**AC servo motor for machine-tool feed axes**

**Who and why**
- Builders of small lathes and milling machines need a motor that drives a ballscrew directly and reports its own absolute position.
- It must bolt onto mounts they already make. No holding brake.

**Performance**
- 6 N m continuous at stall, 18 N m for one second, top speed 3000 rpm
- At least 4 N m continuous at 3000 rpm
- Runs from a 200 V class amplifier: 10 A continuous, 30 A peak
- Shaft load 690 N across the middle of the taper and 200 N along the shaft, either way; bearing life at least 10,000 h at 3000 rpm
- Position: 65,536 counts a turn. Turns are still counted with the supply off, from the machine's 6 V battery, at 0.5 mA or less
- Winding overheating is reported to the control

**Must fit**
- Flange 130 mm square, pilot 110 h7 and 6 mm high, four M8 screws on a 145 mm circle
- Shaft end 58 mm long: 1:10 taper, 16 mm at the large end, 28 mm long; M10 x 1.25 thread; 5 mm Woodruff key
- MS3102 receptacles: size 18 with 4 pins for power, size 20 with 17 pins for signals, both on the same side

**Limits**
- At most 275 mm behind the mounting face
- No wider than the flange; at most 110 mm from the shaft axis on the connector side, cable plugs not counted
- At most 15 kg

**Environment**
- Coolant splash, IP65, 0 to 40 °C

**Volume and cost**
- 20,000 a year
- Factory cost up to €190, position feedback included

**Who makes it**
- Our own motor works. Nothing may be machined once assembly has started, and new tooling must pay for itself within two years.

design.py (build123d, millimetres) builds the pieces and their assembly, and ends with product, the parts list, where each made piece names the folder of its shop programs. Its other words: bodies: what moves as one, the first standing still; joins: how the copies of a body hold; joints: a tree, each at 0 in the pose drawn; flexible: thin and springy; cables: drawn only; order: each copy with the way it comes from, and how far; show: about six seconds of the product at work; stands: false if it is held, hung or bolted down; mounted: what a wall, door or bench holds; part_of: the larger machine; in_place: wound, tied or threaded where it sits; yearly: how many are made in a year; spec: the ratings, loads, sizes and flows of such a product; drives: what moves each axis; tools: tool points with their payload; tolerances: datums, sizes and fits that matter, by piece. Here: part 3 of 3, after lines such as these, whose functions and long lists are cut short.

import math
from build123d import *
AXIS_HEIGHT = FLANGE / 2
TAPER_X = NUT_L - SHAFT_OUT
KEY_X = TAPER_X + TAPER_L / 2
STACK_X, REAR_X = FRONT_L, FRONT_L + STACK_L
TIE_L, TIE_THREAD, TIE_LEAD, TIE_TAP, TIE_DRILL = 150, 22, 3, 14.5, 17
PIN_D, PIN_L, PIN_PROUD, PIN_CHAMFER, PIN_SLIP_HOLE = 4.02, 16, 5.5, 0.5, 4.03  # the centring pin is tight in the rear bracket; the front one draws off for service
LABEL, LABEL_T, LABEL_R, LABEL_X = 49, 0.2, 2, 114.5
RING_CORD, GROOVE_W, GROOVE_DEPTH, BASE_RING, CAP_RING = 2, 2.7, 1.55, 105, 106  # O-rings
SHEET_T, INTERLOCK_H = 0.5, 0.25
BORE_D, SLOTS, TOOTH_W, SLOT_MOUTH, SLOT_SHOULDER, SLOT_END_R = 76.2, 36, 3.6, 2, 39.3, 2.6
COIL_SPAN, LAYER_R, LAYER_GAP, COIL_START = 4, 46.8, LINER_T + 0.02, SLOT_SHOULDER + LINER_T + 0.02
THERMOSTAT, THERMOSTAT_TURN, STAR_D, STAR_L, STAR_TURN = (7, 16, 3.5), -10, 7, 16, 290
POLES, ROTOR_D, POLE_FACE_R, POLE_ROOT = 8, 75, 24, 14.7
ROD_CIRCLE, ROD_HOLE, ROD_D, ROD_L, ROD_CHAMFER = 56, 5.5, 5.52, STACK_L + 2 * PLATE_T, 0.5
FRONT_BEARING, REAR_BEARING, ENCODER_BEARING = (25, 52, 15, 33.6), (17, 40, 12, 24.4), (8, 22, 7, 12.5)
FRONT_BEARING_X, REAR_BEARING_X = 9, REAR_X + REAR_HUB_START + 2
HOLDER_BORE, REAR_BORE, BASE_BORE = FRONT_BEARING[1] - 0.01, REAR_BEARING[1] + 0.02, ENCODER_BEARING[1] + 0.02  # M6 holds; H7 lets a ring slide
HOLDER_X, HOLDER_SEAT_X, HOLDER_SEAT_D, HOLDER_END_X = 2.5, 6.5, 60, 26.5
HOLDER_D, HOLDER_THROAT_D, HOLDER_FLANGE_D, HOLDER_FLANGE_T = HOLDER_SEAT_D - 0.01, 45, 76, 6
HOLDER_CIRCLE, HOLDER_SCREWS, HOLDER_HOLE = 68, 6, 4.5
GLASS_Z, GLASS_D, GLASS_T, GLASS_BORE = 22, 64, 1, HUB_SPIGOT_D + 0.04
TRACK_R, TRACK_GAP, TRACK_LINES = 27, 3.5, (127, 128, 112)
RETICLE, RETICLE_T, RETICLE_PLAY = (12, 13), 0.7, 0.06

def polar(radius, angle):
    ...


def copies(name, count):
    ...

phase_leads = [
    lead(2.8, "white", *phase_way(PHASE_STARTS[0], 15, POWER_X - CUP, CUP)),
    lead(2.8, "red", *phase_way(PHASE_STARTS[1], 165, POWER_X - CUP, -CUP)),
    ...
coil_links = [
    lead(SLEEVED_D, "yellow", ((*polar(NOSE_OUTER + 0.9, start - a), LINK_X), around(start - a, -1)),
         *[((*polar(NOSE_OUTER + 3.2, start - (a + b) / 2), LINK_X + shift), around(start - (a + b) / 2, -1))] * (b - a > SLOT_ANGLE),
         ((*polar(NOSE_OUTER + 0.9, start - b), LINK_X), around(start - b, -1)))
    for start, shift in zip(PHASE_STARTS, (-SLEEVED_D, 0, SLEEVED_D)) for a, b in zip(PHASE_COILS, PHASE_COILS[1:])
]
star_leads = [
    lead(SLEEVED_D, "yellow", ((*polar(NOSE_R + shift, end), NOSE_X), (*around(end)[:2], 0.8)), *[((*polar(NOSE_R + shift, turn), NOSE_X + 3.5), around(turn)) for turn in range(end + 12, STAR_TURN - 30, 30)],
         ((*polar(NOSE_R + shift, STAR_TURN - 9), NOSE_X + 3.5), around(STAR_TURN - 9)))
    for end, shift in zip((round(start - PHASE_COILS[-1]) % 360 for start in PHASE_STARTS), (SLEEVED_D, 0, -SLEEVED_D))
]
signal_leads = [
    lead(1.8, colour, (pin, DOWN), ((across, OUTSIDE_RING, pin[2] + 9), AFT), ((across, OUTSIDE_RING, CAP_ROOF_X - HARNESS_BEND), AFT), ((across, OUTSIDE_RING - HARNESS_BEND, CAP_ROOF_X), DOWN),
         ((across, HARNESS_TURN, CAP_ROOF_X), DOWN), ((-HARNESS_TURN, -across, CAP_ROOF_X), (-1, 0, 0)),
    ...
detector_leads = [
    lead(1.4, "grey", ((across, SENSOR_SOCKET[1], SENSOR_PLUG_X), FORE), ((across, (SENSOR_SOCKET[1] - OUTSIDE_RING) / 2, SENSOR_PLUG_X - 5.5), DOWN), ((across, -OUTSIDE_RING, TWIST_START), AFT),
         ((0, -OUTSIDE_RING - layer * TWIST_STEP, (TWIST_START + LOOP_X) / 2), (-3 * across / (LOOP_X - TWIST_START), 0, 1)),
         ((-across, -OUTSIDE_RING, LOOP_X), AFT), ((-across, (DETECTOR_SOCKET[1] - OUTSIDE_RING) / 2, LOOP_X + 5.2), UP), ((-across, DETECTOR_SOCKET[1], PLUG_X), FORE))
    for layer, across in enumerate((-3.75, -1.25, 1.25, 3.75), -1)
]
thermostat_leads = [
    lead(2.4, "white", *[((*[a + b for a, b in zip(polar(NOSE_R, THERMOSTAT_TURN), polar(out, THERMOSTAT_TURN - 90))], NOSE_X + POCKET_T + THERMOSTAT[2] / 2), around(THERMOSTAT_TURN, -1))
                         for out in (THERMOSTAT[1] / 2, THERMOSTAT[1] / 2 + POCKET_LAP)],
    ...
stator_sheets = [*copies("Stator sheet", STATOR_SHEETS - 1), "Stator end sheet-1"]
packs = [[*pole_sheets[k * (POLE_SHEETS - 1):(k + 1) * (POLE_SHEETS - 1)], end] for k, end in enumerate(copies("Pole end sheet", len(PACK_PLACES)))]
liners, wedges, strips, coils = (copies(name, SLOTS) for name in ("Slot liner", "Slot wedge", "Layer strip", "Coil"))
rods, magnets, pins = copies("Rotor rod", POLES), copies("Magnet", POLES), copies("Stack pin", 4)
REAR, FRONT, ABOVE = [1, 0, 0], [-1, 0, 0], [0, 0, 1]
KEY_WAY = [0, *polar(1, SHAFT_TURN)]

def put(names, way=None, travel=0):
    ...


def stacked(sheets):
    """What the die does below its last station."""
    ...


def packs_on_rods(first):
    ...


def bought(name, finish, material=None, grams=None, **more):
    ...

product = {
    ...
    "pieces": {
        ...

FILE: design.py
        "Earth washer": bought("spring lock washer M4, DIN 7980, square section, 4.1 x 7 x 1.2", "zinc steel", "zinc steel", 0.19),
        "Earth screw": bought("ISO7045 M4x10", "zinc steel"),
        # All machine screws but the earth screw go in with threadlocker; tie bolts take 3 N m, the holder's screws 2.5, the encoder's screws 1
        "Holder screw": bought("ISO4762 M4x10", "blackened steel"),
        "Tie bolt": bought(f"extra-long socket-head through bolt M5 x {TIE_L}, class 12.9", "blackened steel", "alloy steel 42CrMo4", 24.5,
                           threads=[{"male": True, "d": 5, "pitch": 0.8, "from": [0, 0, TIE_THREAD - TIE_L], "to": [0, 0, -TIE_L]}]),
        # Both rings of the front bearing are tight, so it has the larger clearance
        "Front bearing inner": bought("BEARING 6205 C3", "steel", "steel"),
        "Front bearing outer": bought("BEARING 6205 C3", "steel", "steel"),
        "Rear bearing inner": bought("BEARING 6203", "steel"),
        "Rear bearing outer": bought("BEARING 6203", "steel"),
        "Encoder bearing inner": bought("BEARING 608", "steel"),
        "Encoder bearing outer": bought("BEARING 608", "steel"),
        "Bore circlip": bought("bore circlip DIN 472 52 x 2, groove 55 x 2.15", "blackened spring steel", "spring steel", 8.8, flexible=True),
        "Shaft circlip": bought("shaft circlip DIN 471 25 x 1.2, groove 23.9 x 1.3", "blackened spring steel", "spring steel", 1.8, flexible=True),
        "Wave washer": bought("wave spring washer for bearing 6203, 39.6 x 33.2 x 0.5, 70 N", "bright steel", "spring steel", 1.4, flexible=True),
        "Encoder wave washer": bought("wave spring washer for bearing 608, 21.6 x 17.8 x 0.3, 30 N", "bright steel", "spring steel", 0.28, flexible=True),
        "Shaft seal": bought("rotary shaft seal 24 x 80 x 8, rubber-covered, nbr", "black rubber", "rubber NBR", 45),
        "Key": bought("Woodruff key ISO 3912 5 x 6.5 x 16", "steel", "steel C45", 3),
        "Lock washer": bought("split helical washer for M10, 10.2 x 16 x 2.5, 5 high when free", "zinc steel", "zinc steel", 2),
        "Nut": bought("ISO4032 M10x1.25", "zinc steel"),  # with this fine thread it is sold as ISO 8673
        "Base O-ring": bought(f"ORING {BASE_RING}x{RING_CORD}", "black rubber", "rubber NBR"),
        "Cap O-ring": bought(f"ORING {CAP_RING}x{RING_CORD}", "black rubber", "rubber NBR"),
        "Code disc": bought(f"glass code disc {GLASS_D} x {GLASS_BORE:g} x {GLASS_T}, vernier tracks of {', '.join(map(str, TRACK_LINES))} lines and a centring ring, bore ground true to them within 0.01", "clear", "glass", 7.6),
        "Reticle": bought(f"glass scanning reticle {RETICLE[0]} x {RETICLE[1]} x {RETICLE_T}, four windows a quarter period apart for each track", "clear", "glass", 0.27),
        "Emitter": bought("infrared emitter VSMY1850ITX01, 850 nm, 0805, 100 mA, 105 C", "clear", "epoxy", 0.01),
        "Lens": bought("aspheric condenser lens 12 mm, f 10.5 mm, glass", "clear", "glass", 1.2),
        "Detector screw": bought("ISO7045 M2x6", "zinc steel"),
        "Board screw": bought("ISO7045 M3x30", "zinc steel"),
        "Base screw": bought("TAPPING 2.9x9.5", "blackened steel"),
        "Encoder screw": bought("ISO4762 M4x20", "blackened steel"),
        "Lug sleeve": bought("knurled compression limiter for M4, 6 x 4.5 x 8", "brass", "brass", 0.84),
        "Signal socket": bought("board socket JST BM08B-GHS-TBT, 8 ways, 1 A", "white plastic", "PA6", 0.3),
        "Signal plug": bought("keyed plug JST GHR-08V-S, 8 ways, 1 A", "white plastic", "PBT", 0.2),
        "Detector socket": bought("board socket JST BM09B-GHS-TBT, 9 ways, 1 A", "white plastic", "PA6", 0.33),
        "Detector plug": bought("keyed plug JST GHR-09V-S, 9 ways, 1 A", "white plastic", "PBT", 0.22),
        "Thermostat socket": bought("board socket JST BM02B-GHS-TBT, 2 ways, 1 A", "white plastic", "PA6", 0.15),
        "Thermostat plug": bought("keyed plug JST GHR-02V-S, 2 ways, 1 A", "white plastic", "PBT", 0.1),
        "Power receptacle": bought("box receptacle MS3102A18-10P, 4 pins, 500 V 23 A", "black paint", "aluminium", 32),
        "Signal receptacle": bought("box receptacle MS3102A20-29P, 17 pins, 500 V 13 A", "black paint", "aluminium", 42),
        "Power gasket": bought("receptacle flange gasket, shell 18, 1 mm", "black rubber", "rubber NBR", 0.8),
        "Signal gasket": bought("receptacle flange gasket, shell 20, 1 mm", "black rubber", "rubber NBR", 0.9),
        "Power screw": bought("ISO4762 M3x10", "blackened steel"),
        "Signal screw": bought("TAPPING 2.9x13", "blackened steel"),
    },
    # Coupling and encoder shaft turn with the rotor; the coupling's tongues also slide some hundredths each turn
    "bodies": {
        "frame": ["Front bracket-1"],
        "rotor": ["Shaft-1", "End plate-1", "Rear plate-1", "Middle disc-1", *rods, *magnets, *[name for pack in packs for name in pack],
                  "Front bearing inner-1", "Rear bearing inner-1", "Shaft circlip-1", "Key-1", "Lock washer-1", "Nut-1",
                  "Coupling-1", "Encoder shaft-1", *copies("Encoder bearing inner", 2), "Bearing spacer-1", "Disc hub-1", "Code disc-1"],
    },
    "joins": [
        # Where resin bonds a piece to many others, or a pin grips many sheets, one of them is named
        # Stator: the impregnating resin sets between the interlocked sheets and round the winding
        *[[a, b, "glue"] for a, b in zip(stator_sheets, stator_sheets[1:])],
        *[[pin, stator_sheets[0], "press"] for pin in pins[:2]],
        *[[pin, stator_sheets[-1], "press"] for pin in pins[2:]], [pins[2], "Rear bracket-1", "press"],
        *[[name, stator_sheets[0], "glue"] for name in liners],
        *[[name, other, "glue"] for name, *in_slot in zip(coils, liners, wedges, strips) for other in in_slot],
        *[[band, "Coil-1", "glue"] for band in copies("Phase separator", 2)],
        ["Thermostat pocket-1", coils[(THERMOSTAT_TURN // 10 - COIL_SPAN // 2) % SLOTS], "glue"], ["Thermostat-1", "Thermostat pocket-1", "glue"],
        ["Star point-1", coils[(STAR_TURN // 10 - COIL_SPAN // 2) % SLOTS], "glue"],
        ["Front bracket-1", stator_sheets[0], "glue"], ["Rear bracket-1", stator_sheets[-1], "glue"],  # liquid gasket

        ["Thermostat outlet-1", "Rear bracket-1", "glue"], ["Lead guard-1", "Rear bracket-1", "glue"],  # silicone
        ["Outlet plug-1", "Thermostat outlet-1", "press"],  # pushed in, and held by its latch
        ["Label-1", stator_sheets[round((LABEL_X - STACK_X) / SHEET_T)], "glue"],
        # Rotor: the core, with its interlocked pole packs, is impregnated on its shaft
        *[[a, b, "glue"] for pack in packs for a, b in zip(pack, pack[1:])],
        *[[pack[-1], "Middle disc-1", "glue"] for pack in packs[:POLES]], *[[pack[0], "Middle disc-1", "glue"] for pack in packs[POLES:]],
        *[[pack[0], "End plate-1", "glue"] for pack in packs[:POLES]],
        *[[name, pack[-1], "glue"] for name, pack in zip(magnets, packs)],
        *[[name, plate, "press"] for name in [*rods, "Shaft-1"] for plate in ("End plate-1", "Rear plate-1")],
        ["Front bearing inner-1", "Shaft-1", "press"], ["Rear bearing inner-1", "Shaft-1", "press"], ["Front bearing outer-1", "Bearing holder-1", "press"],
        ["Shaft seal-1", "Front bracket-1", "press"], ["Key-1", "Shaft-1", "press"],
        ["Bore circlip-1", "Bearing holder-1", "snap"], ["Shaft circlip-1", "Shaft-1", "snap"],
        # Encoder
        ["Encoder bearing outer-1", "Encoder base-1", "glue"],  # retaining compound; the second bearing floats on its wave washer
        ["Thermostat inlet-1", "Encoder base-1", "glue"], ["Thermostat inlet-1", "Thermostat outlet-1", "press"],  # gripped by the contacts
        ["Reticle frame-1", "Detector board-1", "glue"], ["Reticle-1", "Reticle frame-1", "glue"],
        *[[name, "Cap-1", "press"] for name in copies("Lug sleeve", 4)],
        *[[ring, "Encoder shaft-1", "press"] for ring in copies("Encoder bearing inner", 2)],
        ["Disc hub-1", "Encoder shaft-1", "press"], ["Code disc-1", "Disc hub-1", "glue"],
        ["Lens-1", "Dust ring-1", "glue"], ["Emitter-1", "Main board-1", "solder"],
        ["Detector socket-1", "Detector board-1", "solder"],
        *[[name, "Main board-1", "solder"] for name in ("Signal socket-1", "Detector socket-2", "Thermostat socket-1")],
        *[[f"{kind} plug-{k}", f"{kind} socket-{k}", "press"] for kind, k in (("Signal", 1), ("Detector", 1), ("Detector", 2), ("Thermostat", 1))],  # pushed in, and held by their latches
        ["Power cover-1", "Power receptacle-1", "press"], ["Signal cover-1", "Signal receptacle-1", "press"],
    ],
    "joints": [{"name": "shaft", "type": "hinge", "on": "frame", "moves": "rotor", "at": [FRONT_BEARING_X + FRONT_BEARING[2] / 2, 0, AXIS_HEIGHT], "axis": [1, 0, 0]}],
    # With 84 turns a phase and the magnets at 100 C (Br 0.37 T): 0.63 N m/A, so 6 N m at 9.6 A, and 18 N m at 29 A up to 2500 rpm; cold it is 0.75 N m/A
    # At 3000 rpm it is rated 4.5 N m, 1.4 kW, at 7.5 A and 132 V. Either rating loses about 125 W, and brings the brackets to 85 C in a 40 C machine
    "drives": [{"joint": "shaft", "by": ["Coil-1", "Magnet-1"], "rated": 6, "peak": 18, "speed": 18000, "brake": False}],
    "tools": [{"on": "Shaft-1", "at": [KEY_X, 0, AXIS_HEIGHT], "payload_kg": 70}],
    "cables": [*phase_leads, *coil_links, *star_leads, *signal_leads, *detector_leads, *thermostat_leads],
    "order": [
        *stacked(stator_sheets),
        # The stack is pressed between parallel platens on an expanding mandrel, and gauged there: each end is square to the bore within 0.03
        put(pins[:2], FRONT, PIN_L), put(pins[2:], REAR, PIN_L),  # driven by a cupped punch that stops on the stack
        put(liners, REAR, 115),
        # Strips, wedges and separators go in with the coils, layer by layer
        put(strips, REAR, 115), put(wedges, REAR, 115), put("Phase separator-1", FRONT, 5), put("Phase separator-2", REAR, 5),
        *[{"put": [name], "in_place": "wound"} for name in coils],
        {"group": "thermostat", "steps": [put("Thermostat pocket-1"), put("Thermostat-1", [0, *polar(1, THERMOSTAT_TURN - 90)], 25)]},
        put("@thermostat", REAR, 10), put("Star point-1", REAR, 10),
        # The stator is varnished and baked with its pins and the brackets' seats masked. Its thermostat is plugged into the rear bracket before that goes on
        {"group": "rear", "steps": [put("Rear bracket-1"), put(["Earth lug-1", "Thermostat outlet-1"], FRONT, 55), put("Earth washer-1", FRONT, 40), put("Earth screw-1", FRONT, 45),
                                    put("Lead guard-1", FRONT, 30), put("Outlet plug-1", FRONT, 50)]},
        put("@rear", REAR, 35),
        # The leads are soldered and stowed while the bore is still open
        put("Power gasket-1", ABOVE, 10), put("Power receptacle-1", ABOVE, 20), put(copies("Power screw", 4), ABOVE, 30),
        put("Wave washer-1", FRONT, 190),
        {"group": "rotor", "steps": [
            put("Shaft-1"),
            {"group": "cage", "steps": [put("End plate-1"), put(rods, REAR, 8)]},
            put("@cage", REAR, 160),
            # The magnets go in unmagnetised, while a comb holds the packs square on their rods
            *packs_on_rods(0), put("Middle disc-1", REAR, 100), put(magnets, REAR, ROD_L), *packs_on_rods(POLES),
            put("Rear plate-1", REAR, 45),
            # The core is impregnated, balanced in both plates to grade G 2.5 with a half key, and magnetised; the balancing screws vary, and are left out
            put(["Rear bearing inner-1", "Rear bearing outer-1"], REAR, 20),
            {"group": "holder", "steps": [put("Bearing holder-1"), put(["Front bearing inner-1", "Front bearing outer-1"], FRONT, 25), put("Bore circlip-1", FRONT, 10)]},
            put("@holder", FRONT, 90),
            put("Shaft circlip-1", FRONT, 70),
            put("Front bracket-1", FRONT, 95), put(copies("Holder screw", HOLDER_SCREWS), FRONT, 25)]},
        put("@rotor", FRONT, 200),  # on a guide against the magnets' pull
        put(copies("Tie bolt", 4), FRONT, 175),
        put("Shaft seal-1", FRONT, 65),
        put("Coupling-1", REAR, 20), put("Base O-ring-1", REAR, 5),
        {"group": "encoder", "steps": [
            put("Encoder base-1"), put("Thermostat inlet-1", REAR, 12),
            # Each bearing is pressed on by its inner ring, with the spindle standing on its head; the finished spindle then slips into the base
            {"group": "spindle", "steps": [
                put("Encoder shaft-1"), put(["Encoder bearing inner-1", "Encoder bearing outer-1"], REAR, 25), put(["Bearing spacer-1", "Encoder wave washer-1"], REAR, 18),
                put(["Encoder bearing inner-2", "Encoder bearing outer-2"], REAR, 16), put("Disc hub-1", REAR, 10)]},
            put("@spindle", REAR, 26),
            {"group": "detector", "steps": [put("Detector board-1"), put("Detector socket-1", FRONT, 5), put("Detector plug-1", FRONT, 8),
                                            put("Reticle frame-1", REAR, 3), put("Reticle-1", REAR, 3)]},
            put("@detector", REAR, 12), put(copies("Detector screw", 2), REAR, 10),
            # The spindle is turned under a camera, and the disc nudged until its ring runs true within 0.005 (0.6 minutes of arc); then its glue is cured by light
            put("Code disc-1", REAR, 6),
            put("Dust ring-1", REAR, 12), put("Lens-1", REAR, 16),
            {"group": "board", "steps": [put("Main board-1"), put("Emitter-1", FRONT, 3), put(["Signal socket-1", "Detector socket-2", "Thermostat socket-1"], REAR, 5)]},
            put("@board", REAR, 8), put(copies("Board screw", 4), REAR, 35),
            put(["Signal plug-1", "Detector plug-2", "Thermostat plug-1"], REAR, 8),
            {"group": "cap", "steps": [
                put("Cap-1"), put(copies("Lug sleeve", 4), REAR, 60), put("Cap O-ring-1", FRONT, 5),
                put("Signal gasket-1", ABOVE, 10), put("Signal receptacle-1", ABOVE, 20), put(copies("Signal screw", 4), ABOVE, 32)]},
            # Run against a master encoder, the controller stores each track's offset, gain and phase, and what error is left
            put("@cap", REAR, 50), put(copies("Base screw", 4), FRONT, 15)]},
        put("@encoder", REAR, 15), put(copies("Encoder screw", 4), REAR, 70),  # tongue and slot are first turned to point at their halves of the thermostat's jack
        # With direct current holding the rotor, the encoder is told its zero
        put("Key-1", KEY_WAY, 12), put("Lock washer-1", FRONT, 15), put("Nut-1", FRONT, 12),
        put(["Power cover-1", "Signal cover-1", "Label-1"], ABOVE, 30),
    ],
    "show": [{"move": {"shaft": 90}, "seconds": 0.8}, {"move": {"shaft": 180}, "seconds": 0.8}, {"move": {"shaft": 1080}, "seconds": 2.4}, {"move": {"shaft": 0}, "seconds": 2.4}],
    # The pilot runs true to the shaft through these three fits; the holder's bore is 52 M6
    "tolerances": {
        "Front bracket": {"features": [{"at": [HOLDER_SEAT_D / 2, 0, FRONT_BEARING_X], "size": "H6"}]},
        "Bearing holder": {"features": [{"at": [HOLDER_D / 2, 0, FRONT_BEARING_X], "size": "js6"},
                                        {"at": [HOLDER_BORE / 2, 0, FRONT_BEARING_X + FRONT_BEARING[2] / 2], "size": [-0.014, 0.005]}]},
    },
    "stands": False,
    "mounted": ["Front bracket-1"],
    "part_of": "feed axis of a machine tool",
    "spec": {
        "grams": 13000,
        "size": [308, 130, 162],
        "ip": 65,
        "mates": [["Front bracket-1", "PCD 145"], ["Shaft-1", "M10x1.25"]],
        "loads": [{"on": "Shaft-1", "newtons": 690, "way": [0, 0, -1], "at": [KEY_X, 0, AXIS_HEIGHT]}, {"on": "Shaft-1", "newtons": 200, "way": [1, 0, 0], "at": [TAPER_X, 0, AXIS_HEIGHT]},
                  {"joint": "shaft", "newton_metres": 18}],
    },
}
